**Kick-off: waiter robot for restaurants**

Restaurant outfitters want a robot that carries food from the kitchen to the tables. They lay the floor strip, set the speech to the local language and look after the robots on site. We will build a strip-guided waiter robot in the shape of a woman in a long skirt, holding two trays. Plan on 300 a year. It is a mid-priced product: cost counts, but it stands among guests and must look finished.

**Work**
- It carries 10 kg over both trays together.
- Each tray takes two 210 mm plates side by side. The lower one also takes tumblers 120 mm tall.
- The trays lie between 650 and 1,100 mm above the floor.
- It travels at 0.7 m/s or more and works an 8-hour shift on one charge.
- Staff choose the table at the robot. Guests can send it back.

**Room and floor**
- At most 1,750 mm tall and 600 mm wide. It turns on the spot in a 1.2 m aisle.
- At most 65 kg empty, so that two people can lift it.
- It follows a magnetic strip 30 mm wide and reads 125 kHz cards at the tables.
- Floors are dry and indoors, with ramps of 1:12 and edges of 3 mm.

**Safety**
- It stops for people, chairs and bags in its way.
- The emergency stop halts it within 0.5 m on a level floor, whatever the controller does.
- It stays put on a 1:12 ramp when the power fails.

**Care**
- Whatever lies near the food can be wiped clean.
- One technician reaches the batteries and electrics while the robot stands.

We are a small sheet-metal and plastics works. We have no glass-fibre lay-up, and 300 a year will not pay for large injection moulds.

# The design

Axes: the front is −y, and the origin is on the floor under the head.

## What the load does to a tall, narrow body

The working mass is 50 kg. Adding up the pieces gives nearer 57 kg, so I size drives and brakes for 67 kg loaded.

- Ramp of 1:12: 67 × 9.81 × 0.083 = 55 N, plus about 10 N of rolling drag.
- Trays: 98 N of food and about 40 N of carrier, some 320 mm ahead of the body's axis.

## Decisions

**1. Two driven wheels and four casters.** The wheels turn the robot on the spot about y = −28. Three wheels would be cheaper. But I estimate the centre of mass 29 mm ahead of the axle when loaded and 18 mm behind it when empty. With only a rear caster the loaded robot falls forward; with only a front one the empty robot falls back. So a caster stands in each corner of the skirt's foot.

**2. The driven wheels are sprung.** The casters' contacts lie 172 mm ahead of the axle and 226 mm behind it. At a 1:12 break in the floor the wheel must move 172 × 226 / 398 × 0.083 = 8.1 mm. Fixed wheels would hang in the air, so each unit travels 9 mm either way on two 12 mm posts. The posts stand in the plane of the tread, so its load does not cock the bushes. Two 54 N springs and the unit's own weight put 144 N on each wheel.

**3. Lead batteries, low at the back.** Two 12 V, 22 Ah batteries give 528 Wh. I estimate a shift at 34 W on average, or 272 Wh in 8 hours. Lithium would save about 8.6 kg, but that weight works 323 mm behind the front casters' contacts. Without it the moment that keeps the loaded robot upright falls from 94 to 67 N m.

**4. Drive.** Each wheel has a 0.127 N m motor, a 25:1 spur gearhead and a 130 mm tread.
- Rated: 0.127 × 25 × 0.73 = 2.32 N m a wheel, or 71 N for both. The ramp needs 65 N.
- Peak, for two seconds: 5.04 N m a wheel, or 155 N. The front casters, with about 257 N on them, need 119 N to climb 3 mm from rest.
- Speed: 120 rpm gives 0.82 m/s.

**5. The wheel runs in its own bearings.** On the gearhead's shaft it would load the gearhead's bearings. Instead a C45 axle runs in two 6202 bearings; the outer one takes 144 × 39.5 / 11 = 517 N at mid travel. A rigid joint would put four bearings on one line, so an Oldham coupling with a bronze disc passes the torque and lets the shafts lie slightly apart.

**6. Springs do the stopping.** Each motor has a 0.1 N m brake that closes without current. Together they hold 2 × 0.1 × 25 / 0.065 = 77 N against the ramp's 55 N. Each contact of the stop button opens one of two relays in series, and either relay cuts drives and brake current. I estimate that all casters stay down up to 95 N of braking; no stop should exceed 84 N.

**7. Steel carries the trays; the figure is only skin.** A 2.8 mm ABS forearm is about a tenth as stiff as a 25 × 25 × 2 steel tube. So a bent tube runs through each arm from a shoulder frame. Each takes 69 N × 337 mm = 23 N m, or 19 MPa at its cable hole. The frame's uprights are 20 × 40 tube, deep against that moment. Four 20 mm square posts carry it from the chassis.

**8. Trays and carrier.** Each tray is 455 × 356 mm, formed in HIPS, on a stainless frame. The lower floor lies 136 mm under the forearms, which leaves room for tumblers. Slotted saddles slide over the hands' studs, so the carrier hangs level before its screws go in.

**9. Shells in formed halves.** Lay-up is out, and moulds this large do not pay. ABS sheet is formed in halves: front and back for skirt and torso, with draft away from the side seams, and inner and outer for the arms. Both backs are covers, held by five screws in all. The head, a ball with ears, is rotomoulded in PA6, which avoids a bonded seam.

**10. Sensing.** Two magnetic sensors and a card reader hang from an ABS plate in an open bay, 25 mm clear of the chassis' steel. An aluminium bar guards the bay's nose. Four ultrasonic sensors look forward from under the upper tray, and three sensors from a groove 200 mm up the skirt. Staff use a touch screen in the back; guests use a touch switch on either side of the trays.

## Wiring

The chain is battery fuse, plug, breaker, two relays, motor drivers. Power parts sit on a rail behind a hatch, boards on two decks round the mast. One harness climbs the mast; leads to the trays run inside the arm tubes. Motor leads have slack for the suspension.

## How it is made

- Chassis, its brackets and the frames' plates: laser-cut steel, folded where needed, welded and powder-coated. Wheel plates, yokes and battery strap are zinc-plated.
- Mast and shoulder frame: sawn tube, with bent arm tubes.
- Carrier: stainless sheet, bar and tube, welded and polished. Food-safe sealant is then worked into the spot-welded seams and the open corners of the switch boxes and wiped flush, so that the saddles still slide over their studs.
- Axles, posts, housings, bushes: turned.
- Shell brackets: small injection mouldings, within reach at this volume.
- Bought: gearmotors with brakes and encoders, wheels, casters, bearings, batteries, screens, sensors, relays.

## Order of assembly

1. Weld the chassis; fit casters, nose bar and posts.
2. Build the drive units and lower them onto the posts; add springs, retainers and yokes.
3. Fit floor sensors, mast, decks, boards and power rail.
4. Slide in the batteries, strap them and plug them in.
5. Bolt on the shoulder frame; close the arms round their tubes.
6. Bond chest and skirt front to brackets already screwed to the frame, which serves as the jig.
7. Hang the carrier; fit trays, head and both back covers.

For service the upper cover is drawn off and the lower one lifted off its pins.

## Check against the brief

- Payload 10 kg: met in the arm tubes, at 19 MPa, or 27 MPa with all the food on one side (97 N instead of 69 N on that arm); their steel yields at 235 MPa. Trays, welds and joints are to be load-tested.
- Plates and tumblers: met; two 210 mm plates take 420 mm of the 441 mm inside the rim, their raised edges over its slope, and 136 mm is free below the forearms.
- Tray height: met; rims at 770 and 982 mm.
- Speed: met, 0.82 m/s.
- Shift of 8 hours: met at the estimated 34 W average, to be tested. Non-stop driving takes 64 W, or 512 Wh of the nominal 528, and would probably fall short, as lead batteries give less than their nominal charge at that rate. If the measured average comes near it, larger batteries are needed.
- Size: met, 1,591 mm tall and 540 mm wide, or up to 600 mm with the casters farther apart. The lower tray's corners sweep a circle of 1,045 mm.
- Mass: met by estimate, 50 to 57 kg; to be weighed.
- Strip and cards: provided for; reading to be tested.
- Ramp: not yet shown. By calculation only 6 N are to spare at rated torque. The rolling drag is an estimate, and each kilogram that the larger foot and the added sensors bring takes about 1 N, so this is to be tested at the final mass. If drag and added mass use up the 6 N, stronger motors must go in.
- Edge of 3 mm: the motors suffice by calculation, 155 N against 119 N, but the wheels need a friction of 119 / 288 = 0.41, not yet shown for their treads on a smooth dry floor. If they slip, stiffer springs must press them down harder.
- Stop within 0.5 m: about 0.28 m estimated on the level, to be tested. Down a ramp it needs about 0.7 m.
- Holding without power: met, 77 N against 55 N.
- Obstacles: **missed in part.** People and chairs ahead are covered, subject to test. A bag lower than the groove goes unseen; the skirt runs into it, backed at the hem by the nose bar. No sensor looks straight sideways while the trays swing in a turn. A laser scanner low in the skirt's front must find bags in time, without taking a ramp's foot for one; sonars that look sideways from the carrier's front corners must halt a turn before a tray hits anyone, yet let the robot turn in a 1.2 m aisle, where the lower tray clears each edge by (1,200 − 1,045) / 2 = 78 mm.
- Wiping: met but for the tray screws, to be tried with spilt food. The open faces are stainless steel and smooth plastic. Bare spot-welded seams in the carrier would hold spills, and the switch boxes' folded corners, open by about 3 mm, would let them in, so sealant closes both. A scarf of plain fabric would have to come off for washing, so it is of coated cloth that wipes clean. The tray screws' sockets lie open in the tray floors and need smooth caps, which the model lacks so far.
- Service while standing: met through the back for batteries, power parts and the boards on the decks; eyes and speaker are reached behind the visor. Floor sensors and drive units need the lower tray and the skirt's front off.
- Table choice and return: provided for by touch screen and switches; the software is still to come.
- Speech in the local language: a voice module is in place; how the outfitters load it has to be worked out.
- Finished look: painted shells, filled arm seams and flush covers are meant to give it; to be judged on the first robot.
- Cost: not costed; parts, tools and labour at 300 a year must be priced before release.

Trade-offs I accept: nothing looks backward, so it only drives forward and turns. The casters climb about 4 mm at most from rest, so higher sills need a ramp.

One I do not accept: about 60 N at head height tips it, forward when loaded (94 N m / 1.59 m) and sideways when empty (57 × 9.81 × 0.168 / 1.59 = 59 N). The front casters must stand farther forward and both pairs farther apart, with the skirt's foot and the wheels' travel to suit. Sideways the brief's 600 mm leave only 30 mm more on each side, good for about 70 N, so the figure must also become lower if a guest's push or pull still tips it.

## Next

The changes to casters and sensors and the caps for the tray screws are not yet in the model that follows. All must be made before its release, and the robot tried: with a push at the head from every side, loaded and empty, on level and ramp; with bags; with turns beside seated guests in a 1.2 m aisle; and with spilt food.

design.py (build123d, millimetres) builds the pieces and their assembly, and ends with product, the parts list, where each made piece names the folder of its shop programs. Part 1 of 4:

FILE: design.py
"""Strip-guided waiter robot with two trays. It faces -y; +x is its left hand."""

import functools
import math
from itertools import accumulate

from build123d import *


SIDES = (1, -1)  # left, right
CLEAR = {3: 3.4, 4: 4.5, 5: 5.5, 6: 6.6, 8: 9, 10: 10.5}  # clearance holes
WASHERS, CLINCH_HOLE = {4: (9, 4.3, 0.8), 6: (18, 6.4, 1.6)}, 5.4  # ISO 7089 M4 and ISO 7093 M6, under heads that bear on plastic or on a wide hole
PITCH = {3: 0.5, 4: 0.7, 5: 0.8, 6: 1, 8: 1.25, 10: 1.5}

# ---- Skin
WALL = 2.8
BOND, SEAM_GAP, SEAM_DRAFT = 0.1, 0.16, 2
COVER_GAP = 0.8
TAB, TAB_LAP, TAB_RAMP, TAB_BOND, SKIRT_TABS, TORSO_TAB = (32, 24, 3), 10, 1.6, 0.2, (330, 550, 760), 960  # tongues that keep the covers flush
SKIRT_SCREW_Z, TORSO_SCREW_Z, NAPE_SCREW_Z, SCREW_SEAT_D = 795, 985, 1252, 22
HEM_Z, WAIST_Z, ARMPIT_Z, COLLAR_Z = 28, 880, 1100, 1302
# Skirt rows: height, half width, depth in front of and behind the side seam, fullness, draft at the seam.
# Its foot, a rounded square with a caster in each corner
SKIRT = [(10, 271, 307, 257, 4.2, 3), (40, 269, 305, 255, 4.2, 3), (70, 267, 303, 253, 4.2, 3), (150, 254, 291, 234, 3.8, 3), (240, 234, 272, 208, 3.3, 2.5),
         (360, 209, 245, 173, 2.9, 2), (570, 174, 202, 121, 2.7, 2), (720, 150, 165, 93, 2.6, 2), (820, 133, 134, 76, 2.5, 2), (865, 125, 118, 70, 2.5, 2),
         (895, 121, 111, 68, 2.5, 2)]
GROOVE_Z, GROOVE_H, GROOVE_DEPTH, GROOVE_FLANK, GROOVE_END = 200, 72, 18, 23, 70  # sensor groove; it runs out before the side seams
HATCH_Z, HATCH_W, HATCH_H, HATCH_T, HATCH_SINK = 440, 186, 226, 3, 11
HATCH_WINDOW, HATCH_SCREWS, NUT_STRIP = (150, 186), (170, 200), (14, 216, 4)
BUTTON_Z, SOCKET_Z, STOP_Z, RANGE_TURN = 600, 140, 965, 34  # fittings in the shells
# Torso rows: height, half width, front, back, fullness in front; the shoulder's reach, front and back; the armpit's hollow.
TORSO = [(865, 124, 117, 70, 2.5, 60, 20, 20, 0), (900, 121, 111, 68, 2.6, 60, 20, 20, 0), (940, 122, 114, 70, 2.9, 70, 22, 24, 0),
         (985, 126, 129, 73, 3.3, 90, 26, 32, 0), (1030, 131, 144, 77, 3.7, 116, 32, 44, 0), (1055, 134, 151, 79, 3.9, 175, 38, 54, 0.2),
         (1080, 137, 156, 81, 4.0, 223, 42, 59, 0.36), (1105, 139, 158, 83, 4.1, 225, 43, 60, 0.36), (1135, 141, 146, 85, 4.1, 227, 44, 62, 0.25),
         (1185, 143, 108, 85, 3.9, 229, 45, 63, 0.06), (1225, 143, 79, 80, 3.4, 228, 43, 61, 0), (1252, 138, 63, 72, 2.9, 219, 37, 52, 0),
         (1270, 122, 56, 64, 2.5, 197, 27, 38, 0), (1281, 98, 54, 58, 2.2, 150, 19, 26, 0), (1290, 70, 53, 54, 2.0, 88, 14, 18, 0),
         (1298, 57, 53, 53, 2.0, 46, 10, 12, 0), (1314, 54, 52, 52, 2.0, 38, 10, 12, 0)]
ARM_X, ARM_HALF, ARMPIT_X, ARMPIT_R, ARMPIT_LOW = 188, 37, 142, 7, 1000
# Arm rows, from the armpit round the elbow to the fingers: y and z of the front or upper line, of the back or lower line, half width.
ARM = [(-43, 1112, 60, 1112, 37), (-42, 1080, 59, 1080, 36.5), (-41, 1030, 52, 1025, 35), (-42, 992, 45, 965, 35), (-45, 977, 39, 921, 35),
       (-50, 970, 17, 893, 36), (-58, 966, -24, 886, 36), (-80, 962, -70, 884, 35), (-135, 953, -135, 887, 31), (-190, 945, -190, 892, 27),
       (-235, 941, -235, 896, 25), (-285, 942, -285, 897, 28), (-325, 943, -325, 899, 29), (-345, 942, -345, 902, 27)]
ARM_WIDEST, FINGERTIP = 0.42, 34
RIB_Z, RIB_T, RIB = 1040, 4, [(31.4, 10), (29.5, 20), (25.9, 30), (20.5, 39), (12.4, 47), (0, 51.2)]  # in each upper arm
WRIST_RIB_Y, WRIST_RIB = -213, [(18.3, -10), (21.5, -3), (22.5, 5), (19.5, 12.5), (12.3, 18.2), (0, 21)]
HEAD_Z, HEAD_R, HEAD_WALL, HEAD_FOOT = 1468, 123, 3.5, 113
EAR_R, EAR_COLLAR_X, EAR_TIP_X = 46, 124, 157
VISOR_UP, VISOR_SIZE, VISOR_T, FACE_WINDOW = 9, (214, 116, 38), 2, (184, 84, 24)
EYE_TURN, EYE_RISE, EYE_D, EYE_BODY_D, EYE_BODY_H, EYE_SCREWS = 31, 7, 24, 36, 9, 29
SOUND_DIP, SOUND_PITCH, SOUND_D = 38, 4.3, 6  # a round grille low in the back of the head
NECK_D, NECK_Z, NECK_BORE, NECK_FLOOR, NECK_SEAT, NECK_HOLE, HEAD_SCREWS, HEAD_HOLE = 96, 1296, 84, 6, 18, 30, 40, 22
NECK_H = HEAD_Z - HEAD_FOOT - NECK_Z
SPEAKER, SPEAKER_SCREWS, SPEAKER_OUT, BAFFLE, BAFFLE_BOND, SPEAKER_PILOT, HEAD_PLATE = 50, 42, 106, (70, 44), 0.2, 2.3, (56, 3)
# The scarf's tail, from the knot to its tip: x, y, z, half width.
SCARF_TAIL = [(6, -66, 1299, 6), (32, -65, 1291, 10), (62, -62, 1275, 15), (88, -64, 1252, 18), (107, -72, 1226, 19), (120, -80, 1200, 17),
              (129, -84, 1180, 10), (135, -86, 1164, 2)]

# ---- Screens
CHEST_AT, CHEST_LEAN, CHEST_CASE, CHEST_PICTURE, CHEST_SCREWS, MOUNT = (0, -121, 1208), 31, (196, 134, 14), (156, 90), (75, 35), (94, 52, 17)
REAR_Z, REAR_CASE, REAR_PICTURE, REAR_BOSS, VESA = 1135, (200, 140, 13), (172, 108), 6, 75
PANE_ROOM, MOUNT_NOTCH, CHEST_SOCKET = 1.2, 8, -36  # the chest screen's lead loops from its left edge into the mount

TRAY, TRAY_R, TRAY_H, TRAY_T, TRAY_LIP, TRAY_SLOPE = (455, 356), 58, 17, 2.5, 6, 35
UPPER_TRAY, LOWER_TRAY, TRAY_SCREW_Y = (0, -312, 965), (0, -340, 753), 125  # at full load the lower rim stays 8 clear of the skirt
SHEET, RAIL, RAIL_L, CROSS_TUBE, CROSS_Y = 1.5, (12, 10), 270, (20, 10, 1), 70
PLATE_TOP, PLATE_FOOT, TOP_FLANGE, FOOT_FLANGE, PLATE_LIP = (-179, -343), (-175, -372), 50, 55, 10
SHELF_SCREWS = (105, -20)  # behind and ahead of the middle of a rail, from below
BAR_Y, BAR_W, BAR_H, BAR_TOP, BAR_SLANT, SONAR_X, SONAR_Z, SONAR_D = -466, 400, 32, 42, 20, (-165, -55, 55, 165), 948, 18
SWITCH_BOX, SWITCH_Y, SWITCH_Z, SWITCH_FRAME, SWITCH_RIM, SWITCH_LIGHT = 86, -265, 909, 8, 2, (30, 23, 1)
# An 86-type wall switch: its frame lies on the rim of the box, on two M4 screws at 60.3 centres under its snap-on front
SWITCH_SCREWS, SWITCH_FLOOR, SWITCH_BODY, SWITCH_HOOKS, SWITCH_STANDOFF = [(0, k * 60.3 / 2) for k in SIDES], 3, (50, 48, 10), 72, (7.1, 22)
SWITCH_DEPTH = SWITCH_STANDOFF[1] - SHEET  # the standoffs are clinched flush in the side plate after welding, and end level with the rim
DISH_D, DISH_X, DISH_Y = 212, 107, -305

# ---- Chassis and running gear
CHASSIS_Z, CHASSIS_T = 25, 5
FLOOR = CHASSIS_Z + CHASSIS_T
AXLE_Y, TRACK, WHEEL_D, WHEEL_W, TRAVEL = -28, 400, 130, 32, 9  # the travel follows a change of slope of 1:12
AXLE_Z = WHEEL_D / 2
RATIO, MOTOR_RPM, MOTOR_NM, GEAR_YIELD, CURRENT_RATED, CURRENT_LIMIT = 25, 3000, 0.127, 0.73, 2.3, 5  # three spur stages
GEAR_X, GEAR_SIZE, GEAR_L, GEAR_OFFSET, GEAR_PCD, GEAR_PILOT, GEAR_BOSS = 132, 80, 42, 15, 94, 34, 3  # 4GN gearhead, with four plain holes for M5
GEAR_SHAFT, GEAR_SHAFT_L, GEAR_KEYWAY, GEAR_KEY, GEAR_KEY_L, GEAR_KEY_SUNK = 10, 32, 25, 4, 8, 2.5  # a short key, DIN 6885 B, is pressed into the root of its keyway
MOTOR_D, MOTOR_L, MOTOR_FLANGE, ENCODER_D, ENCODER_L = 76, 62, 8, 44, 12
BRAKE_D, BRAKE_L, BRAKE_NM = 50, 14, 0.1  # a flat spring-applied brake on the motor's shaft, ahead of the encoder
WEB_T, WEB_HALF, WEB_LOW, WEB_HIGH, EAR_W, EAR_OUT, EAR_LOW, EAR_HIGH = 4, 49, -25, 56, 34, 85, -12, 64  # wheel plate, from the axle
BEARING, BEARING_GRIP, WHEEL_PLAY = (15, 35, 11), 0.01, 0.02  # 6202, on an m5 journal in an M7 seat
HOUSING_D, HOUSING_FLANGE, HOUSING_PILOT, HOUSING_PCD, HOUSING_SEAT, HOUSING_L = 43, (64, 8), 38, 54, 23, 50  # lengths from the gearhead's face
HOUSING_FOOT, HOUSING_BORE, HOUSING_SINK, HEAD_SUNK = 0.5, 28, 9.6, 0.32  # countersinks for ISO 10642 M4
# An Oldham coupling in the housing: a hub on the gearhead's shaft and the axle's flange each have two dogs, crosswise in a floating disc
COUPLING_D, COUPLING_Z, COUPLING_L, COUPLING_PLAY, DISC_T, SHAFT_ROOM = 26, 3.5, 11.5, 0.6, 4, 11  # the shaft stands free in disc and axle
NOTCH_W, NOTCH_FLOOR, NOTCH_R, DOG_BORE, DOG_PLAY, DOG_LEAD = 5, 7.5, 1.5, 19, 0.1, 0.5
HUB_KEYWAY, HUB_SCREW, HUB_SCREW_Z = 6.8, (3, 6), 7.5  # keyway DIN 6885; a set screw ISO 4026 bears on the key
AXLE_HUB_D, AXLE_RELIEF, WHEEL_SEAT, WHEEL_KEY, CLIP = 20, 0.5, 26, (5, 20), (37, 1.5)  # key DIN 6885, circlip DIN 472
AXLE_START, SOCKET_END = COUPLING_Z + COUPLING_L + DISC_T + COUPLING_PLAY, GEAR_SHAFT_L + 2
WHEEL_START = TRACK / 2 - WHEEL_W / 2 - GEAR_X
AXLE_END = WHEEL_START + WHEEL_SEAT
POST_OUT = TRACK / 2 - GEAR_X  # the posts stand in the plane of the tread, so that its load does not cock the bushes
POST_Y, POST_D, POST_PLAY, POST_THREAD, POST_STUD, BUFFER, BUFFER_BORE = 86, 12, 0.3, 8, 21, (18, 3), 11.6
POST_WASHER, POST_FLATS, POST_FLATS_Z, YOKE = (23, 8.4, 4), (10, 12), 91, (22, 4)  # DIN 6340 washer; flats for a 10 spanner, where no bush runs
POST_Z = FLOOR + POST_WASHER[2]
BUSH_D, BUSH_PRESS, BUSH_BODY, BUSH_FLANGE, BUSH_NOSE, SPRING_GUIDE_D, RETAINER = 18, 0.08, 10, (26, 3), 4, 18, (28, 4)
SPRING_D, SPRING_WIRE, SPRING_COILS, SPRING_FITTED, SPRING_FREE = 24, 2, 6.5, 40, 63  # 54 N each; with its own weight a wheel bears 144 N
SPRING_Z = AXLE_Z + EAR_HIGH + BUSH_FLANGE[1]
RETAINER_Z, RETAINER_TOP = SPRING_Z + BUSH_NOSE + TRAVEL + BUFFER[1], SPRING_Z + SPRING_FITTED + RETAINER[1]
# With 10 kg on the trays the casters climb an edge of 4 from rest, and all stay down up to 95 N of braking; no stop gives more than 84 N.
CASTERS, CASTER_TURN = [(side * 168, y) for y in (-222, 176) for side in SIDES], 30
CASTER_H, CASTER_D, CASTER_TRAIL, CASTER_STEM, CASTER_WELL, BRIDGE = 86, 65, 22, (10, 20), 116, (122, 50, 4)
NOSE_W, NOSE_BACK, NOSE_T, NOSE_GAP, NOSE_SCREWS = 248, -284, 10, 1, [(side * 115, -290) for side in SIDES]  # a bar behind the skirt's hem
BATTERY, BATTERY_Y, BATTERY_LIP, TIE_X, TIE_L, STRAP = (181, 77, 167), 123, 8, 101, 195, (222, 32, 2)
BATTERY_TOP, TIE_ACCESS = FLOOR + SHEET + BATTERY[2], 18
TERMINAL, TERMINAL_D, TERMINAL_TAP, BOOT = (75, 25, 4), 12, 10, (18, 12, 16)  # M5 terminals, under rubber boots
PACK_FUSE, PACK_FUSE_X, PACK_SOCKET, PACK_SOCKET_X, PACK_PLUG, PACK_GRIP = (30, 12, 14), -32, (24, 12, 12), 20, (16, 8, 16), 6
GUIDE, GUIDE_Y, GUIDE_Z, GUIDE_SCREWS = (160, 24, 25), (-268, -156), 20, 120
READER, READER_Y, READER_SCREWS, STEEL_GAP = (76, 54, 14), sum(GUIDE_Y) / 2, 96, 25  # the chassis keeps this gap from all three floor sensors
SENSOR_PLATE, SENSOR_Y, SENSOR_Z, SENSOR_LEAD = (188, 180, 5), -191, GUIDE_Z + GUIDE[2], 16
SENSOR_SCREWS = [(side * 84, y) for side in SIDES for y in (READER_Y, -108)]
BLOCK, BLOCK_WALL, BLOCK_DRAFT, BLOCK_BOND, BLOCK_SCREW, INSERT = (30, 22, 24), 3, 2.4, 0.6, 13, (6, 8)
HEM_BLOCKS, WAIST_BLOCKS, WAIST_BOND = (90, 168, 12), (-90, -172, -8), 0.55  # degrees round the shell
HEM_PIN, LUG, LUG_REACH, LUG_TURNS = (5, 12), (14, 28, 4), 20, (0.8, 3)  # pins ISO 2338 take the skirt's back, and lugs at hem and waist its front

# ---- Mast, decks and frame
TUBE, TUBE_WALL, FRAME_T, VENT = 20, 2, 6, 6
MAST_X, MAST_HALF, MAST_FOOT, MAST_SCREW_X = 55, 56, (190, 26), 84
WAIST_TOP = WAIST_Z - 2
WAIST_SCREWS, WAIST_WINDOW = [(86, -46), (-86, -46), (88, 18), (-88, 18), (22, 50), (-22, 50)], (0, -32, 76, 76)
FRAME_BACK, FRAME_DEPTH, ARM_TUBE = 30, 40, 25  # uprights and shoulder beam are 20 x 40, deep against the moment of the trays
FRAME_Y, NECK_POST_Y = FRAME_BACK - FRAME_DEPTH / 2, FRAME_BACK - TUBE / 2
ARM_Y, SHOULDER_Z, FOREARM_Z, ELBOW_R, HAND_Y = 14, 1225, 918, 75, -312
STUD_D, STUD_L, STUD_TAP, HAND_STUDS = 12, 30, 14, (-237, -293)
STUD_ROOM = 1.5  # in the shell, all round a hand's studs, which are welded level in the frame's jig
SADDLE, SADDLE_PLAY, SADDLE_LEAD = (92, 36, 3), 0.3, (6, 2)  # a fork inside each side plate, which slides over those studs
# Each arm's lead runs inside its tube from shoulder to wrist; the holes in tube, shell and carrier pass its plug.
ARM_INLET_Z, ARM_CABLE, TUBE_HOLE, WRIST_HOLE = 1185, (SWITCH_Y, FOREARM_Z), 14, 18
CABLE_BUSH, TUBE_BUSH = (16, 13, 19, 4.5), (TUBE_HOLE, 12, 17, 3)  # hole, bore, collar and length
NECK_FLANGE_T = 10
PLATE_X = ARM_X + ARM_TUBE / 2 + STUD_L
REAR_FLOOR = FRAME_BACK + STUD_L + WALL
DECK, DECK_T, DECK_Z, DECK_SLOT, PILLARS, PILLAR_D = (270, -125, 140), 2.5, (275, 335), (138, 42), [(112, -112), (-112, -112), (112, 92), (-112, 92)], 12
PCB_T, STANDOFF = 1.6, 10
MAIN_BOARD, MAIN_Y, MAIN_SCREWS = (176, 88), 92, [(x, y) for x in (-83, 0, 83) for y in (-39, 39)]
SMALL_BOARD, SMALL_AT, SMALL_SCREWS = (50, 60), (106, -28), (42, 52)
CONVERTER, CONVERTER_SCREWS, EYE_BOARD_D = (74, 60, 28), 88, 38
DIN_Z, DIN_L, DIN_START, RAIL_BAR = 470, 200, -96.5, (130, 20, 6)  # EN 60715 rail 35 x 7.5
DIN_WIDTHS = {"right stop": 10, "precharge": 13, "breaker": 18, "fuse": 18, "diode": 10, "terminals": 32, "first relay": 28, "second relay": 28,
              "release": 18, "left stop": 10}  # side by side from DIN_START, with both levers in the hatch's window
DIN_X = {name: DIN_START + end - width / 2 for (name, width), end in zip(DIN_WIDTHS.items(), accumulate(DIN_WIDTHS.values()))}
# Plugs on the main board: name and place.
PLUG_ROWS = {-26: ("right driver", "right encoder", "skirt sonar", "front guide", "supply", "rear guide", "reader", "left encoder", "left driver"),
             26: ("right arm", "battery", "eyes", "chest screen", "rear screen", "stop", "relay", "charger", "left arm")}
PLUGS = {**{name: (17 * k, y) for y, names in PLUG_ROWS.items() for k, name in enumerate(names, -4)}, "voice": (-78, 0), "radio": (78, 0)}
DRIVER_PLUGS = {"supply": (12, 18), "motor": (0, -18), "signal": (-10, 18)}


# ================================================================ shapes that several pieces share
def between(rows, places, s):
    """The row at place s, on curves that pass through the given rows and never overshoot them."""
    rates = [[(v - u) / (q - p) for u, v in zip(a, b)] for a, b, p, q in zip(rows, rows[1:], places, places[1:])]
    slopes = [rates[0], *([2 * p * q / (p + q) if p * q > 0 else 0 for p, q in zip(a, b)] for a, b in zip(rates, rates[1:])), rates[-1]]
    k = max(sum(p <= s for p in places[:-1]) - 1, 0)
    h = places[k + 1] - places[k]
    t = (s - places[k]) / h
    return [(1 + 2 * t) * (1 - t) ** 2 * a + t * (1 - t) ** 2 * h * p + t * t * (3 - 2 * t) * b + t * t * (t - 1) * h * q
            for a, b, p, q in zip(rows[k], rows[k + 1], slopes[k], slopes[k + 1])]


def even(rows, count):
    """count rows at even steps through the given ones."""
    steps = [max(abs(v - u) for u, v in zip(a, b)) for a, b in zip(rows, rows[1:])]
    places = [sum(steps[:k]) for k in range(len(rows))]
    return [between(rows, places, places[-1] * k / (count - 1)) for k in range(count)]


def oval(turn, half, depth, fullness, draft=SEAM_DRAFT):
    """Radius of a full oval at an angle from its side, with draft away from the side seams."""
    r = (abs(math.cos(turn) / half) ** fullness + abs(math.sin(turn) / depth) ** fullness) ** (-1 / fullness)
    return r / (1 + math.tan(math.radians(draft)) * r * abs(math.sin(turn)) * math.cos(turn) ** 2 / half)


def ramp(t):
    t = min(max(t, 0), 1)
    return t * t * (3 - 2 * t)


def skirt_point(z, turn):
    def radius(height):
        _, half, front, back, fullness, draft = between(SKIRT, [row[0] for row in SKIRT], height)
        return oval(turn, half, front if math.sin(turn) < 0 else back, fullness, draft)

    r = radius(z)
    groove = ramp((GROOVE_H / 2 - abs(z - GROOVE_Z)) / GROOVE_FLANK) * ramp((-r * math.sin(turn) - GROOVE_END) / 90)
    r += groove * (radius(GROOVE_Z) - GROOVE_DEPTH - r)
    return Vector(r * math.cos(turn), r * math.sin(turn), z)


def torso_point(row, turn):
    """The chest's oval, blended into the bar of the shoulders."""
    z, half, front, back, fullness, reach, arm_front, arm_back, hollow = row
    ahead, c, s = math.sin(turn) < 0, abs(math.cos(turn)), abs(math.sin(turn))
    chest = oval(turn, half, front if ahead else back, fullness if ahead else min(fullness, 3.2))
    depth, centre = arm_front if ahead else arm_back, reach - ARM_HALF
    if depth * c <= centre * s:
        shoulder = depth / s
    else:
        a, b = (c / ARM_HALF) ** 2 + (s / depth) ** 2, c * centre / ARM_HALF**2
        shoulder = (b + math.sqrt(b * b - a * ((centre / ARM_HALF) ** 2 - 1))) / a
    r = (chest**18 + shoulder**18) ** (1 / 18)
    return Vector(r * math.cos(turn), r * math.sin(turn) * (1 - hollow * math.exp(-(((r * c - ARMPIT_X - 8) / 19) ** 2))), z)


def torso_at(z, turn):
    return torso_point(between(TORSO, [row[0] for row in TORSO], z), turn)


def arm_point(row, turn):
    front, back = Vector(0, row[0], row[1]), Vector(0, row[2], row[3])
    widest = front + (back - front) * ARM_WIDEST
    return widest + Vector(row[4] * math.cos(turn), 0, 0) + ((back if math.sin(turn) > 0 else front) - widest) * abs(math.sin(turn))


def turns(count, crowd=0.0):
    """Angles once round, crowded toward the side seams."""
    return [t - crowd * math.sin(2 * t) for t in (2 * math.pi * k / count for k in range(count))]


def quarter(ring, start):
    """A spline through a quarter of a closed ring of points, tangent to its neighbours."""
    at, count = lambda i: ring[(start + i) % len(ring)], len(ring) // 4
    ways = [((at(i + 1) - at(i - 1)) * 8 - at(i + 2) + at(i - 2)) / 12 for i in (0, count)]
    return Edge.make_spline([at(i) for i in range(count + 1)], ways, parameters=list(range(count + 1)), scale=False)


def skinned(rings, inset=0.0, knee=0):
    """A solid lofted through closed rings of points, its face moved in by inset; a bent limb is two lofts that meet at ring knee."""
    wires = []
    for k, ring in enumerate(rings):
        count, below, above, middle = len(ring), rings[max(k - 1, 0)], rings[min(k + 1, len(rings) - 1)], sum(ring, Vector()) / len(ring)
        normals = [(ring[(i + 1) % count] - ring[i - 1]).cross(above[i] - below[i]).normalized() for i in range(count)]
        way = math.copysign(inset, sum(n.dot(middle - p) for n, p in zip(normals, ring)))
        points = [p + n * way for p, n in zip(ring, normals)]
        if k in (0, knee, len(rings) - 1):  # the end rings stay flat
            square = (ring[0] - middle).cross(ring[count // 4] - middle).normalized()
            level = sum(p.dot(square) for p in points) / count
            points = [p + square * (level - p.dot(square)) for p in points]
        wires.append(Wire([quarter(points, start) for start in range(count // 8, count, count // 4)]))
    lofts = [Solid.make_loft(run) for run in (wires[: knee + 1], wires[knee:]) if len(run) > 1]
    lofts = [solid if solid.volume > 0 else Solid(solid.wrapped.Reversed()) for solid in lofts]
    return lofts[0].fuse(lofts[1]) if knee else lofts[0]


def tangent(surface, z, degrees, sink=0.0):
    """The plane that touches a shell at a height and an angle round it, sunk in by sink; its y points up and its z out."""
    turn = math.radians(degrees)
    across, up = surface(z, turn + 0.01) - surface(z, turn - 0.01), surface(z + 1, turn) - surface(z - 1, turn)
    return Plane(surface(z, turn), x_dir=across, z_dir=across.cross(up)).offset(-sink)


def outline(surface, z, inset, arcs=16):
    """A plate's outline of arcs, inset from a shell."""
    count = 2 * arcs
    planes = [tangent(surface, z, 360 * k / count) for k in range(count)]
    points = [Vector(p.origin.X, p.origin.Y) - Vector(p.z_dir.X, p.z_dir.Y).normalized() * inset for p in planes]
    return Face(Wire([Edge.make_three_point_arc(points[k], points[k + 1], points[(k + 2) % count]) for k in range(0, count, 2)]))


def recess(floor, width, height, radius, depth, inset, slope=27):
    """A flat-bottomed recess with sloping walls; with inset, the bulge that it makes inside the shell."""
    more = inset * math.tan(math.radians(slope / 2))
    with BuildPart() as part:
        for rise, grow in ((-inset, more), (depth, more + (inset + depth) / math.tan(math.radians(slope)))):
            with BuildSketch(floor.offset(rise)):
                if width == height == 2 * radius:
                    Circle(radius + grow)
                else:
                    RectangleRounded(width + 2 * grow, height + 2 * grow, radius + grow)
        loft(ruled=True)
    return part.part


def span(x0, x1, y0, y1, z0, z1):
    """A block between limits."""
    return Solid.make_box(abs(x1 - x0), abs(y1 - y0), abs(z1 - z0), Plane((min(x0, x1), min(y0, y1), min(z0, z1))))


def rod(d, z0, z1, plane=Plane.XY, x=0, y=0):
    """A cylinder along a plane's normal."""
    return Solid.make_cylinder(d / 2, z1 - z0, Plane(plane.from_local_coords((x, y, z0)), x_dir=plane.x_dir, z_dir=plane.z_dir))


def grid(width, height):
    return [(x * width / 2, y * height / 2) for x in SIDES for y in SIDES]


def facing(at, way):
    return Plane(at, z_dir=way)


def turned(*profile):
    """A round piece from its half section, as radius and height."""
    with BuildPart() as part:
        with BuildSketch(Plane.XZ):
            Polygon(*profile, align=None)
        revolve(axis=Axis.Z)
    return part.part


def ring(outside, bore, height):
    with BuildPart() as part:
        with BuildSketch():
            Circle(outside / 2)
            Circle(bore / 2, mode=Mode.SUBTRACT)
        extrude(amount=height)
    return part.part


def flange(a, b, t, *legs):
    """What is folded on the edge a to b of a sheet that lies to the left of that edge, from z = 0 to t.
    Each leg is the straight length after a square bend of inner radius t: up if positive, else down."""
    along, up = Vector(*b) - Vector(*a), Vector(0, 0, 1)
    out, at, lower, upper = along.normalized().cross(up), Vector(*a) + up * t / 2, [], []
    first = Edge.make_line(at - up * t / 2, at + up * t / 2)
    for leg in legs:
        way = math.copysign(1, leg)
        centre = at + up * way * 1.5 * t
        for edges, side in ((lower, -1), (upper, 1)):
            r = 1.5 * t - way * side * t / 2
            edges.append(Edge.make_three_point_arc(centre - up * way * r, centre + (out - up * way).normalized() * r, centre + out * r))
            edges.append(Edge.make_line(centre + out * r, centre + out * r + up * leg))
        at, out, up = centre + out * 1.5 * t + up * leg, up * way, -out * way
    return Solid.extrude(Face(Wire([first, *lower, Edge.make_line(at - up * t / 2, at + up * t / 2), *upper])), along)


def tube(length, width=TUBE, height=TUBE, wall=TUBE_WALL):
    """A length of round-cornered rectangular stock tube, standing on z = 0."""
    with BuildPart() as part:
        with BuildSketch():
            RectangleRounded(width, height, wall + 0.5)
            RectangleRounded(width - 2 * wall, height - 2 * wall, 0.5, mode=Mode.SUBTRACT)
        extrude(amount=length)
    return part.part


# ================================================================ shells
HATCH_FLOOR = tangent(skirt_point, HATCH_Z, 90, HATCH_SINK)
BUTTON_SEAT, SOCKET_SEAT, STOP_SEAT = tangent(skirt_point, BUTTON_Z, 90, 1.5), tangent(skirt_point, SOCKET_Z, 90, 1.5), tangent(torso_at, STOP_Z, 90, 1.5)
RANGE_SEATS = [tangent(skirt_point, GROOVE_Z, -90 + k * RANGE_TURN, 1) for k in (0, *SIDES)]
CHEST_FACE = Plane(CHEST_AT, x_dir=(1, 0, 0), z_dir=(0, -math.cos(math.radians(CHEST_LEAN)), math.sin(math.radians(CHEST_LEAN))))
CHEST_FLOOR = CHEST_FACE.offset(-CHEST_CASE[2] - MOUNT[2])
BACK_FLOOR = Plane((0, REAR_FLOOR, REAR_Z), x_dir=(-1, 0, 0), z_dir=(0, 1, 0))
SKIRT_SEATS = [facing((side * MAST_X, AXLE_Y + MAST_HALF + TUBE / 2 + STUD_L + WALL, SKIRT_SCREW_Z), (0, 1, 0)) for side in SIDES]
TORSO_SEATS = [facing((x, REAR_FLOOR, z), (0, 1, 0)) for x, z in ((MAST_X, TORSO_SCREW_Z), (-MAST_X, TORSO_SCREW_Z), (0, NAPE_SCREW_Z))]
SCREEN_CABLE_D, BUTTON_D, STOP_D = 14, 16, 22
COVER_HOLE = 8  # M6 with a millimetre all round, for the welded studs' scatter


def screw_pockets(seats, inset):
    return [recess(seat, SCREW_SEAT_D, SCREW_SEAT_D, SCREW_SEAT_D / 2, 20, inset, 42) for seat in seats]


@functools.cache
def skirt_body(inset):
    low, high = GROOVE_Z - GROOVE_H // 2, GROOVE_Z + GROOVE_H // 2
    heights = [10, 40, 70, 100, 124, 141, 153, 159, *range(low, high + 1, 4), 241, 248, 260, 278, 304, 338, *range(380, 781, 50), 820, 850, 875, 895]
    with BuildPart() as body:
        add(skinned([[skirt_point(z, t) for t in turns(56)] for z in heights], inset))
        add(recess(HATCH_FLOOR, 2 * HATCH_W, HATCH_H + 4, 8, 25, inset), mode=Mode.SUBTRACT)
        add([recess(seat, 28, 28, 14, 5, inset) for seat in (BUTTON_SEAT, SOCKET_SEAT)] + screw_pockets(SKIRT_SEATS, inset), mode=Mode.SUBTRACT)
        add([recess(seat, width, 26, radius, 2.5, inset, 38) for seat, width, radius in zip(RANGE_SEATS, (68, 26, 26), (6, 13, 13))], mode=Mode.SUBTRACT)
    return body.part


@functools.cache
def torso_body(inset):
    rings = [[torso_point(row, t) for t in turns(96, 0.3)] for row in even(TORSO, 54)[:-2]]
    rings += [[torso_at(COLLAR_Z + rise, t) for t in turns(96, 0.3)] for rise in (-3.5, 0, 4, 8)]
    with BuildPart() as body:
        add(skinned(rings, inset))
        add(recess(CHEST_FLOOR, MOUNT[0] + 6, MOUNT[1] + 4, 8, 18, inset, 45), mode=Mode.SUBTRACT)
        add(recess(BACK_FLOOR, REAR_CASE[0] - 24, REAR_CASE[1] - 12, 10, 30, inset, 45), mode=Mode.SUBTRACT)
        add([recess(STOP_SEAT, 32, 32, 16, 5, inset), *screw_pockets(TORSO_SEATS, inset)], mode=Mode.SUBTRACT)
    return body.part


@functools.cache
def arm_body(inset):
    rows = even(ARM, 40)
    y, top, _, bottom, half = rows[-1]
    middle = top + (bottom - top) * ARM_WIDEST
    for angle in (18, 35, 50, 63, 74, 83):  # the mitten's round end
        f, tip = math.cos(math.radians(angle)), y - FINGERTIP * math.sin(math.radians(angle))
        rows.append((tip, middle + (top - middle) * f, tip, middle + (bottom - middle) * f, half * f))
    return skinned([[arm_point(row, t) for t in turns(24)] for row in rows], inset, knee=14)


@functools.cache
def half_shell(body, *limits):
    """The wall of a body between limits, less its half of each seam's gap."""
    with BuildPart() as shell:
        add(body(0) & span(*(v + SEAM_GAP / 2 * (-1) ** k for k, v in enumerate(limits))))
        add(body(WALL), mode=Mode.SUBTRACT)
    return shell.part


def hatch_window():
    """The opening behind the hatch, as seen from the back."""
    with BuildSketch(Plane.XZ) as window:
        with Locations((0, HATCH_FLOOR.origin.Z)):
            RectangleRounded(*HATCH_WINDOW, 10)
    return window.sketch


def make_skirt_front():
    with BuildPart() as part:
        add(half_shell(skirt_body, -400, 400, -400, 0, HEM_Z, WAIST_Z - COVER_GAP))
        add([rod(SONAR_D + 0.5, -8, 2, seat) for seat in RANGE_SEATS], mode=Mode.SUBTRACT)
    return part.part


def make_skirt_back():
    with BuildPart() as part:
        add(half_shell(skirt_body, -400, 400, COVER_GAP, 400, HEM_Z, WAIST_Z - COVER_GAP))
        extrude(hatch_window(), amount=400, dir=(0, 1, 0), mode=Mode.SUBTRACT)
        add([rod(CLEAR[4], -8, 2, HATCH_FLOOR, *at) for at in grid(*HATCH_SCREWS)], mode=Mode.SUBTRACT)
        add([rod(BUTTON_D + 0.5, -8, 2, seat) for seat in (BUTTON_SEAT, SOCKET_SEAT)], mode=Mode.SUBTRACT)
        add([rod(COVER_HOLE, -8, 2, seat) for seat in SKIRT_SEATS], mode=Mode.SUBTRACT)
    return part.part


def armpits(top):
    """What is routed away under both shoulders, as seen from the front."""
    width = 120
    with BuildSketch(Plane.XZ) as gaps:
        with Locations([(side * (ARMPIT_X + width / 2), (top + ARMPIT_LOW) / 2) for side in SIDES]):
            RectangleRounded(width, top - ARMPIT_LOW, ARMPIT_R)
    return gaps.sketch


def make_torso_front():
    with BuildPart() as part:
        add(half_shell(torso_body, -300, 300, -300, 0, WAIST_Z, COLLAR_Z))
        extrude(armpits(ARMPIT_Z), amount=200, both=True, mode=Mode.SUBTRACT)
        add([rod(CLEAR[4], -8, 2, CHEST_FLOOR, *at) for at in grid(*CHEST_SCREWS)], mode=Mode.SUBTRACT)
        add(rod(SCREEN_CABLE_D, -8, 2, CHEST_FLOOR), mode=Mode.SUBTRACT)
    return part.part


def make_torso_back():
    with BuildPart() as part:
        add(half_shell(torso_body, -300, 300, COVER_GAP, 300, WAIST_Z, COLLAR_Z))
        extrude(armpits(ARMPIT_Z + COVER_GAP), amount=200, both=True, mode=Mode.SUBTRACT)
        add([rod(CLEAR[4], -8, 2, BACK_FLOOR, *at) for at in grid(VESA, VESA)], mode=Mode.SUBTRACT)
        add([rod(COVER_HOLE, -8, 2, seat) for seat in TORSO_SEATS], mode=Mode.SUBTRACT)
        add([rod(SCREEN_CABLE_D, -8, 2, BACK_FLOOR), rod(STOP_D + 0.5, -8, 2, STOP_SEAT)], mode=Mode.SUBTRACT)
    return part.part


def arm_holes(outer):
    """y, z and diameter of the holes on the outer side of a wrist: one for the lead, and two for the carrier's studs."""
    return [(*ARM_CABLE, WRIST_HOLE), *((y, FOREARM_Z, STUD_D + 2 * STUD_ROOM) for y in HAND_STUDS)] if outer else []


def arm_half(side, outer):
    with BuildPart() as part:
        add(half_shell(arm_body, *sorted((0, side * 100)), -500, 200, 800, ARMPIT_Z))
        for y, z, d in arm_holes(outer):
            add(rod(d, 0, 50, facing((0, y, z), (side, 0, 0))), mode=Mode.SUBTRACT)
    return part.part


def make_left_arm_outer():
    return arm_half(1, True)


def make_left_arm_inner():
    return arm_half(-1, False)


def make_right_arm_outer():
    return arm_half(-1, True)


def make_right_arm_inner():
    return arm_half(1, False)


def rib(half, tube_y):
    """Straddles the arm's tube and is bonded to it; it locates both halves of the shell, which are bonded on it."""
    outline = half + [(-x, y) for x, y in half[-2::-1]]
    with BuildPart() as part:
        with BuildSketch():
            with BuildLine():
                for k in range(0, len(outline) - 1, 2):
                    ThreePointArc(*outline[k : k + 3])
                Line(outline[-1], outline[0])
            make_face()
            with Locations((0, tube_y)):
                Rectangle(ARM_TUBE + 0.3, ARM_TUBE + 0.3, mode=Mode.SUBTRACT)
        extrude(amount=RIB_T)
    return part.part


def make_arm_rib():
    return rib(RIB, ARM_Y)


def make_wrist_rib():
    return rib(WRIST_RIB, 0)


def make_seam_tab():
    """Its top is bonded inside a front half; toward +x it runs out in a ramp that leads the cover on."""
    length, width, t = TAB
    with BuildPart() as part:
        with BuildSketch():
            with Locations((TAB_LAP / 2, 0)):
                RectangleRounded(length, width, 3)
        extrude(amount=t, taper=2)
        split(bisect_by=Plane(((length - TAB_LAP) / 2, 0, t), z_dir=(TAB_RAMP, 0, TAB_LAP)), keep=Keep.BOTTOM)
    return part.part


def make_hatch():
    with BuildPart() as part:
        with BuildSketch():
            RectangleRounded(HATCH_W, HATCH_H, 6)
            with Locations(grid(*HATCH_SCREWS)):
                Circle(CLEAR[4] / 2, mode=Mode.SUBTRACT)
        extrude(amount=HATCH_T)
    return part.part


def make_nut_strip():
    with BuildPart() as part:
        with BuildSketch():
            RectangleRounded(*NUT_STRIP[:2], 3)
            with GridLocations(0, HATCH_SCREWS[1], 1, 2):
                Circle(4 / 2, mode=Mode.SUBTRACT)
        extrude(amount=NUT_STRIP[2])
    return part.part


def insert_hole():
    """Tapered, so that the insert is tight in its far half."""
    return Solid.make_cone(INSERT[0] / 2 + 0.05, INSERT[0] / 2 - 0.05, INSERT[1] + 2, Plane((-BLOCK_SCREW, 0, 0)))


def make_shell_block():
    """A ribbed bracket that is bonded inside hem or waist. Its leaning face lies toward +x, and a brass insert or a pin enters its boss from below."""
    width, depth, height = BLOCK
    with BuildPart() as part:
        with BuildSketch():
            Rectangle(depth, width, align=(Align.MAX, Align.CENTER))
        extrude(amount=height, taper=BLOCK_DRAFT)
        with BuildSketch(Plane.XY.offset(BLOCK_WALL)):
            with Locations((-BLOCK_WALL - 1, 0)):
                Rectangle(depth, width - 2 * BLOCK_WALL - 2, align=(Align.MAX, Align.CENTER))
        pocket = extrude(amount=height, taper=-1, mode=Mode.PRIVATE)
        add(pocket.solid().fillet(1, pocket.edges().group_by(Axis.Z)[0] + pocket.edges().group_by(Axis.Z)[1]), mode=Mode.SUBTRACT)
        split(bisect_by=Plane((-6, 0, height), z_dir=(-height + 2 * BLOCK_WALL, 0, depth - 6)), keep=Keep.BOTTOM)
        with BuildSketch():
            with Locations((-BLOCK_SCREW, 0)):
                Circle(INSERT[0])
        extrude(amount=INSERT[1] + 2, taper=1)
        fillet([edge for edge in part.edges().filter_by_position(Axis.Z, BLOCK_WALL, BLOCK_WALL + 0.01) if edge.is_closed], 1)
        add(insert_hole(), mode=Mode.SUBTRACT)
    return part.part


# ================================================================ head
FOREHEAD = Plane((0, 0, VISOR_UP), x_dir=(1, 0, 0), z_dir=(0, -1, 0))
EYE_AXES = [Plane(Rot(0, 0, side * EYE_TURN) * Rot(90 - EYE_RISE, 0, 0)) for side in SIDES]
GRILLE = Rot(-90 - SOUND_DIP, 0, 0)
SOUND_AXES = [Plane(GRILLE * Rot(0, 0, 360 * k / count) * Rot(row * SOUND_PITCH, 0, 0)) for row, count in enumerate((1, 6, 12)) for k in range(count)]
EYE_BACK = HEAD_R - 1.4 - EYE_BODY_H


def face_outline(size, grow=0.0):
    with BuildSketch(FOREHEAD) as face:
        RectangleRounded(size[0] + 2 * grow, size[1] + 2 * grow, size[2] + grow)
    return face.sketch


def face_prism(size):
    return Solid.extrude(face_outline(size).face(), (0, -200, 0))


@functools.cache
def head_body(inset):
    r, ear, collar = HEAD_R - inset, EAR_R - inset, EAR_COLLAR_X - inset * 0.2
    root = math.sqrt(r * r - ear * ear)
    with BuildPart() as part:
        with BuildSketch(Plane.XZ.rotated((-90, 0, 0))):
            with BuildLine():
                ThreePointArc((root, ear), (0, r), (-root, ear))
                for side in SIDES:  # an ear: collar and dome
                    Line((side * root, ear), (side * collar, ear - 1))
                    TangentArc((side * (EAR_TIP_X - inset), 0), (side * collar, ear - 1), tangent=(0, 1))
                Line((EAR_TIP_X - inset, 0), (inset - EAR_TIP_X, 0))
            make_face()
        revolve(axis=Axis.X)
        split(bisect_by=Plane.XY.offset(inset - HEAD_FOOT))
    return part.part


def make_head():
    with BuildPart() as part:
        add(head_body(0))
        add(head_body(HEAD_WALL), mode=Mode.SUBTRACT)
        add(face_prism(FACE_WINDOW), mode=Mode.SUBTRACT)
        add([rod(CLEAR[4], -HEAD_R, -100, Plane.XY, *at) for at in grid(HEAD_SCREWS, HEAD_SCREWS)], mode=Mode.SUBTRACT)
        add([rod(HEAD_HOLE, -HEAD_R, -100), *(rod(SOUND_D, HEAD_R - 8, HEAD_R + 1, axis) for axis in SOUND_AXES)], mode=Mode.SUBTRACT)
    return part.part


def make_visor():
    with BuildPart() as part:
        Sphere(HEAD_R + BOND + VISOR_T, rotation=(0, 90, 0))
        Sphere(HEAD_R + BOND, rotation=(0, 90, 0), mode=Mode.SUBTRACT)
        add(face_prism(VISOR_SIZE), mode=Mode.INTERSECT)
        add([rod(EYE_D, HEAD_R - 10, HEAD_R + 4, axis) for axis in EYE_AXES], mode=Mode.SUBTRACT)
    return part.part


EYE_FRONT, EYE_ROOM = HEAD_R + VISOR_T - EYE_BACK, (22, 5)


def make_eye_lens():
    body, spigot, room = EYE_BODY_D / 2, EYE_D / 2 - BOND, EYE_ROOM[0] / 2
    with BuildPart() as part:
        add(turned((room, 0), (body, 0), (body, EYE_BODY_H), (spigot, EYE_BODY_H), (spigot, EYE_FRONT - 0.5), (spigot - 0.5, EYE_FRONT), (0, EYE_FRONT),
                   (0, EYE_ROOM[1]), (room, EYE_ROOM[1])))
        add([rod(3, 0, EYE_BODY_H, x=side * EYE_SCREWS / 2) for side in SIDES], mode=Mode.SUBTRACT)
    return part.part


def make_neck():
    outside, seat, bore, hole = NECK_D / 2, NECK_BORE / 2, NECK_BORE / 2 - 3, NECK_HOLE / 2
    with BuildPart() as part:
        add(turned((seat + 1, 0), (outside, 0), (outside, NECK_H), (hole, NECK_H), (hole, NECK_H - NECK_FLOOR), (bore, NECK_H - NECK_FLOOR),
                   (bore, NECK_SEAT), (seat, NECK_SEAT), (seat, 1)))
        add([rod(CLEAR[4], NECK_H - NECK_FLOOR, NECK_H, Plane.XY, *at) for at in grid(HEAD_SCREWS, HEAD_SCREWS)], mode=Mode.SUBTRACT)
        with Locations([facing((side * outside, 0, NECK_SEAT - NECK_FLANGE_T / 2), (side, 0, 0)) for side in SIDES]):
            CounterSinkHole(CLEAR[4] / 2, 4.8, depth=8, counter_sink_angle=90)
    return part.part


def make_head_plate():
    """Lies on the head's floor, with a clinch nut for each screw from the neck."""
    width, t = HEAD_PLATE
    with BuildPart() as part:
        with BuildSketch():
            RectangleRounded(width, width, 6)
            Circle(HEAD_HOLE / 2, mode=Mode.SUBTRACT)
            with Locations(grid(HEAD_SCREWS, HEAD_SCREWS)):
                Circle(CLINCH_HOLE / 2, mode=Mode.SUBTRACT)
        extrude(amount=t)
    return part.part


def make_speaker_bracket():
    """A baffle ring. Its domed side is sealed to the head all round the grille and its flat side takes the speaker, so that only the cone's front
    speaks through the holes, and the head is the box behind it."""
    (outside, bore), dome = (d / 2 for d in BAFFLE), HEAD_R - HEAD_WALL - BAFFLE_BOND
    with BuildPart() as part:
        with BuildSketch(Plane.XZ):
            with Locations((0, -SPEAKER_OUT)):
                Circle(dome)
            with Locations((bore, 0)):
                Rectangle(outside - bore, dome, align=Align.MIN, mode=Mode.INTERSECT)
        revolve(axis=Axis.Z)
        with Locations(grid(SPEAKER_SCREWS, SPEAKER_SCREWS)):
            Hole(SPEAKER_PILOT / 2)
    return part.part


def make_screen_mount():
    """A frame that stands the chest screen off the chest, with a notch and room for its lead."""
    with BuildPart() as part:
        with BuildSketch():
            RectangleRounded(*MOUNT[:2], 8)
            RectangleRounded(CHEST_SCREWS[0] - 14, MOUNT[1] - 10, 5, mode=Mode.SUBTRACT)
            with Locations(grid(*CHEST_SCREWS)):
                Circle(CLEAR[4] / 2, mode=Mode.SUBTRACT)
        extrude(amount=MOUNT[2])
        with Locations((0, 0, MOUNT[2])):
            Box(MOUNT[0], MOUNT_NOTCH, MOUNT_NOTCH, align=(Align.MIN, Align.CENTER, Align.MAX), mode=Mode.SUBTRACT)
    return part.part


# ================================================================ trays and carrier
def tray_body(inset):
    """A dish with the tray's underside; with inset, the room above its floor."""
    rise, shift = TRAY_H - TRAY_T, inset * math.tan(math.radians(TRAY_SLOPE / 2))
    run = TRAY_LIP + rise / math.tan(math.radians(TRAY_SLOPE))
    with BuildPart() as part:
        for z, margin in ((inset, run + shift), (inset + rise, TRAY_LIP + shift)):
            with BuildSketch(Plane.XY.offset(z)):
                RectangleRounded(TRAY[0] - 2 * margin, TRAY[1] - 2 * margin, TRAY_R - margin)
        loft(ruled=True)
        fillet(part.edges().group_by(Axis.Z)[0], 14 - inset)
    return part.part


def make_tray():
    with BuildPart() as part:
        add(tray_body(0))
        with BuildSketch(Plane.XY.offset(TRAY_H - TRAY_T)):
            RectangleRounded(*TRAY, TRAY_R)
        extrude(amount=TRAY_T)
        add(tray_body(TRAY_T), mode=Mode.SUBTRACT)
        with Locations(grid(2 * ARM_X, 2 * TRAY_SCREW_Y)):
            Hole(CLEAR[4] / 2)
    return part.part

def side_plate(side):
    """Lies flat with its outer face down: x runs along the robot's y (against it on the left), y is the height."""
    t, top, foot = SHEET, UPPER_TRAY[2] - 2 * SHEET, LOWER_TRAY[2] - RAIL[1] + SHEET
    corners = [Vector(PLATE_FOOT[1], foot), Vector(PLATE_FOOT[0], foot), Vector(PLATE_TOP[0], top), Vector(PLATE_TOP[1], top)]
    lip = [corners[3] + (corners[0] - corners[3]) * f for f in (0.07, 0.85)]
    with BuildPart() as part:
        with BuildSketch():
            Polygon(*corners, align=None)
            with Locations([(y, FOREARM_Z) for y in HAND_STUDS]):
                Circle(COVER_HOLE / 2, mode=Mode.SUBTRACT)
            with Locations(ARM_CABLE):
                Circle(CABLE_BUSH[0] / 2, mode=Mode.SUBTRACT)
            with Locations([(SWITCH_Y + y, SWITCH_Z + z) for y, z in SWITCH_SCREWS]):
                Circle(SWITCH_STANDOFF[0] / 2, mode=Mode.SUBTRACT)
        extrude(amount=t)
        add([flange(corners[0], corners[1], t, FOOT_FLANGE - 2 * t), flange(corners[2], corners[3], t, TOP_FLANGE - 2 * t), flange(*lip, t, PLATE_LIP - 2 * t)])
        add(rod(CLEAR[4], -1, 5, facing((UPPER_TRAY[1] + TRAY_SCREW_Y, top, PLATE_X + t - ARM_X), (0, 1, 0))), mode=Mode.SUBTRACT)
        add([rod(CLEAR[6], -1, 5, facing((LOWER_TRAY[1] + y, foot, PLATE_X + t - ARM_X), (0, -1, 0))) for y in SHELF_SCREWS], mode=Mode.SUBTRACT)
        if side > 0:
            mirror(about=Plane.YZ, mode=Mode.REPLACE)
    return part.part


def make_left_side_plate():
    return side_plate(1)


def make_right_side_plate():
    return side_plate(-1)


def make_saddle():
    """Its slot is open toward the robot, at +x. It takes both studs of a hand, which sets the carrier level, and ends on the front one, at the origin."""
    (length, height, t), slot, (lead, flare) = SADDLE, STUD_D + SADDLE_PLAY, SADDLE_LEAD
    mouth = length - height / 2
    with BuildPart() as part:
        with BuildSketch():
            with Locations((mouth, 0)):
                RectangleRounded(length, height, 3, align=(Align.MAX, Align.CENTER))
            with Locations((length / 2 + SADDLE_PLAY / 2, 0)):
                SlotCenterToCenter(length, slot, mode=Mode.SUBTRACT)
            Polygon((mouth - lead, -slot / 2), (mouth, -slot / 2 - flare), (mouth, slot / 2 + flare), (mouth - lead, slot / 2), align=None, mode=Mode.SUBTRACT)
            with Locations((ARM_CABLE[0] - HAND_STUDS[1], 0)):  # room for the cable bush
                Circle(CABLE_BUSH[0] / 2 + 1, mode=Mode.SUBTRACT)
            with Locations([(SWITCH_Y - HAND_STUDS[1], k * (SWITCH_Z + SWITCH_SCREWS[0][1] - FOREARM_Z)) for k in SIDES]):  # and for a standoff's head, either way up
                Circle(SWITCH_STANDOFF[0] / 2 + 2, mode=Mode.SUBTRACT)
        extrude(amount=t)
    return part.part


def make_tray_rail():
    with BuildPart() as part:
        with BuildSketch():
            Rectangle(*RAIL)
        extrude(amount=RAIL_L)
        add([rod(4, -RAIL[1], RAIL[1], facing((0, 0, RAIL_L / 2 + k * TRAY_SCREW_Y), (0, 1, 0))) for k in SIDES], mode=Mode.SUBTRACT)
        add([rod(5, -RAIL[1], RAIL[1], facing((0, 0, RAIL_L / 2 - y), (0, 1, 0))) for y in SHELF_SCREWS], mode=Mode.SUBTRACT)
    return part.part


CROSS_L = 2 * ARM_X - RAIL[0]


def make_cross_rail():
    """Two lie directly under each tray's floor, and carry it."""
    return tube(CROSS_L, *CROSS_TUBE)


def make_sensor_bar():
    """Lies flat on its top flange's underside, with the origin under the front tray screws."""
    t, front = SHEET, BAR_Y - (UPPER_TRAY[1] - TRAY_SCREW_Y) + 2 * SHEET
    with BuildPart() as part:
        with BuildSketch():
            with Locations((0, front)):
                Rectangle(BAR_W, BAR_TOP - 2 * t, align=(Align.CENTER, Align.MIN))
            with GridLocations(2 * ARM_X, 0, 2, 1):
                Circle(CLEAR[4] / 2, mode=Mode.SUBTRACT)
        extrude(amount=t)
        add(flange((-BAR_W / 2, front), (BAR_W / 2, front), t, 2 * t - BAR_H))
        with BuildSketch(Plane.XZ.offset(-front)):  # slanted ends
            Polygon((BAR_W / 2, -2 * t), (BAR_W / 2 - BAR_SLANT, t - BAR_H), (BAR_W / 2, t - BAR_H), align=None)
            mirror(about=Plane.YZ)
        extrude(amount=2 * t, dir=(0, -1, 0), mode=Mode.SUBTRACT)
        add([rod(SONAR_D + 0.5, 0, 5, facing((x, front - t, SONAR_Z - UPPER_TRAY[2] + t), (0, -1, 0))) for x in SONAR_X], mode=Mode.SUBTRACT)
    return part.part


def switch_box(side):
    t, inner = SHEET, SWITCH_BOX / 2 - 2 * SHEET
    corners, up = [(-inner, -inner), (inner, -inner), (inner, inner), (-inner, inner)], FOREARM_Z - SWITCH_Z
    with BuildPart() as part:
        with BuildSketch():
            Rectangle(2 * inner, 2 * inner)
            with Locations([(side * (y - SWITCH_Y), up) for y in HAND_STUDS] + SWITCH_SCREWS):
                Circle(COVER_HOLE / 2, mode=Mode.SUBTRACT)
            with Locations((side * (ARM_CABLE[0] - SWITCH_Y), ARM_CABLE[1] - SWITCH_Z)):
                Circle(CABLE_BUSH[0] / 2 + 0.5, mode=Mode.SUBTRACT)
        extrude(amount=t)
        for a, b in zip(corners, corners[1:] + corners[:1]):
            relief = (Vector(*b) - Vector(*a)).normalized() * 0.5
            add(flange(Vector(*a) + relief, Vector(*b) - relief, t, SWITCH_DEPTH - 2 * t))
    return part.part


def make_left_switch_box():
    return switch_box(1)


def make_right_switch_box():
    return switch_box(-1)


# ================================================================ chassis
DRIVES = [Pos(side * GEAR_X, AXLE_Y, AXLE_Z) * Rot(0, 0, 90 * side) * Rot(90, 0, 0) for side in SIDES]  # z runs out along the axle, y up
POSTS = [(side * (GEAR_X + POST_OUT), AXLE_Y + k * POST_Y) for side in SIDES for k in SIDES]
MAST_Y = (AXLE_Y - MAST_HALF, AXLE_Y + MAST_HALF)
MAST_SCREWS = [(x, y) for y in MAST_Y for x in (-MAST_SCREW_X, 0, MAST_SCREW_X)]
CASTER_PLACES = [Pos(x, y, CASTER_H) * Rot(0, 0, math.copysign(CASTER_TURN, -x * y)) for x, y in CASTERS]


def block_place(surface, z, degrees, bond):
    wall = tangent(surface, z + BLOCK[2] / 2, degrees, WALL + bond)
    foot = wall.origin - wall.y_dir * ((wall.origin.Z - z) / wall.y_dir.Z)
    return Pos(foot) * Rot(0, 0, math.degrees(math.atan2(wall.z_dir.Y, wall.z_dir.X)))


def seam_place(z, side, turn):
    """A block that lies on its side in the skirt's front, with its foot toward the seam and its screw at height z."""
    wall = tangent(skirt_point, z, side * (90 - math.degrees(LUG[2] / skirt_point(z, 0).X)) - 90, WALL + BLOCK_SCREW)
    screw = wall.origin - wall.y_dir * ((wall.origin.Z - z) / wall.y_dir.Z)
    foot = Plane((0, 0, 0), x_dir=(wall.z_dir.X, 0, wall.z_dir.Z), z_dir=(0, -1, 0))
    return Pos(screw.X, -LUG[2], z) * Rot(0, 0, -side * turn) * foot.location * Pos(BLOCK_SCREW, 0)


def bosses(places):
    return [place * Pos(-BLOCK_SCREW, 0) for place in places]


HEM_PLACES = [block_place(skirt_point, FLOOR, degrees, BLOCK_BOND) for degrees in HEM_BLOCKS]
WAIST_PLACES = [block_place(torso_at, WAIST_TOP + FRAME_T, degrees, WAIST_BOND) for degrees in WAIST_BLOCKS]
# Lugs: height of the screw, side, turn that follows the wall, and whether it stands or hangs.
LUGS = [(z, side, turn, hang) for z, turn, hang in zip((FLOOR + LUG_REACH, WAIST_TOP - FRAME_T - LUG_REACH), LUG_TURNS, (0, 180)) for side in SIDES]
SEAM_PLACES = [seam_place(z, side, turn) for z, side, turn, _ in LUGS]
LUG_PLACES = [Pos(boss.position) * Rot(0, 0, -side * turn) * Rot(90, 0, hang) * Pos(0, 0, -LUG[2]) for boss, (_, side, turn, hang) in zip(bosses(SEAM_PLACES), LUGS)]
HEM_PINS, CHEST_FOOT_SCREWS = ([tuple(boss.position)[:2] for boss in bosses(places)] for places in (HEM_PLACES, WAIST_PLACES))
TIES = [(side * TIE_X, BATTERY_Y) for side in SIDES]


def make_chassis():
    with BuildPart() as part:
        with BuildSketch() as plate:
            add(outline(skirt_point, FLOOR, WALL + 2, 32))
            for (x, y), place in zip(CASTERS, CASTER_PLACES):  # caster wells, open to the edge
                with Locations(Pos(0, 0, -CASTER_H) * place * Pos(0, math.copysign(CASTER_WELL / 2, y))):
                    SlotCenterToCenter(CASTER_WELL, CASTER_WELL, rotation=90, mode=Mode.SUBTRACT)
            fillet([max(side.vertices(), key=lambda end: abs(end.Y)) for side in plate.edges().filter_by(GeomType.LINE)], 3)
            with Locations([(side * ((TRACK + WHEEL_SEAT) / 2 - 2), AXLE_Y) for side in SIDES]):  # wheel wells, with room to draw a wheel off its axle
                RectangleRounded(WHEEL_W + WHEEL_SEAT + 6, WHEEL_D - 2, 6, mode=Mode.SUBTRACT)
            with Locations([(side * (GEAR_X + HOUSING_L / 2 + 2), AXLE_Y) for side in SIDES]):  # room for the bearing housings
                RectangleRounded(64, 72, 6, mode=Mode.SUBTRACT)
            with Locations([(0, y) for y in GUIDE_Y]):  # bay of the floor sensors, open at the nose so that no steel rings them
                RectangleRounded(GUIDE[0] + 2 * STEEL_GAP, GUIDE[1] + 2 * STEEL_GAP, STEEL_GAP, mode=Mode.SUBTRACT)
            with Locations((0, READER_Y)):
                Rectangle(READER[0] + 2 * STEEL_GAP, GUIDE_Y[1] - GUIDE_Y[0], mode=Mode.SUBTRACT)
            for places, d in ((POSTS, 8.2), (MAST_SCREWS + PILLARS, CLEAR[6]), (HEM_PINS, HEM_PIN[0] + 0.1), (SENSOR_SCREWS, 4), (NOSE_SCREWS, 5), (TIES, 6)):
                with Locations(places):
                    Circle(d / 2, mode=Mode.SUBTRACT)
        extrude(amount=CHASSIS_T)
    return part.part


def make_nose_bar():
    """Spans the sensors' bay just behind the skirt's hem, and takes a knock on the nose into the chassis. Aluminium leaves the strip's field alone."""
    with BuildPart() as part:
        with BuildSketch() as plate:
            add(outline(skirt_point, FLOOR + NOSE_T, WALL + NOSE_GAP, 30))
            with Locations((0, NOSE_BACK)):
                Rectangle(NOSE_W, NOSE_W, align=(Align.CENTER, Align.MAX), mode=Mode.INTERSECT)
            fillet([corner for corner in plate.vertices() if abs(corner.X) > NOSE_W / 2 - 1], 3)
            with Locations(NOSE_SCREWS):
                Circle(CLEAR[5] / 2, mode=Mode.SUBTRACT)
        extrude(amount=NOSE_T)
    return part.part


def make_skirt_lug():
    """Welded by its foot on the chassis or under the waist plate; the origin is its hole, on whose rim a block's insert bears."""
    width, height, t = LUG
    with BuildPart() as part:
        with BuildSketch() as plate:
            with Locations((0, -LUG_REACH)):
                Rectangle(width, height, align=(Align.CENTER, Align.MIN))
            fillet(plate.vertices().group_by(Axis.Y)[-1], 4)
            Circle(CLEAR[5] / 2, mode=Mode.SUBTRACT)
        extrude(amount=t)
    return part.part


def make_caster_bridge():
    inside, width, t = BRIDGE
    half = inside / 2 - t
    with BuildPart() as part:
        with BuildSketch():
            Rectangle(2 * half, width)
            Circle(CLEAR[CASTER_STEM[0]] / 2, mode=Mode.SUBTRACT)
        extrude(amount=t)
        add([flange((k * half, -k * width / 2), (k * half, k * width / 2), t, FLOOR + t - CASTER_H) for k in SIDES])
    return part.part


def make_battery_tray():
    t, x, y = SHEET, BATTERY[0] / 2 + 0.5, BATTERY[1] + 0.5
    with BuildPart() as part:
        with BuildSketch():
            Rectangle(2 * x, 2 * y)
            with GridLocations(x, y, 2, 2):  # plug welds
                Circle(5, mode=Mode.SUBTRACT)
        extrude(amount=t)
        for k in SIDES:
            add([flange((k * x, k * (3 - y)), (k * x, k * (y - 3)), t, BATTERY_LIP), flange((k * (x - 3), k * y), (k * (3 - x), k * y), t, BATTERY_LIP)])
    return part.part


def make_battery_strap():
    length, width, t = STRAP
    with BuildPart() as part:
        with BuildSketch():
            Rectangle(length, width)
            with GridLocations(2 * TIE_X, 0, 2, 1):
                Circle(CLEAR[6] / 2, mode=Mode.SUBTRACT)
        extrude(amount=t)
        add([flange((-k * length / 2, -k * width / 2), (k * length / 2, -k * width / 2), t, 8) for k in SIDES])
    return part.part


GUIDE_HOLES = [(k * GUIDE_SCREWS / 2, y) for y in GUIDE_Y for k in SIDES]
READER_HOLES = [(k * READER_SCREWS / 2, READER_Y) for k in SIDES]
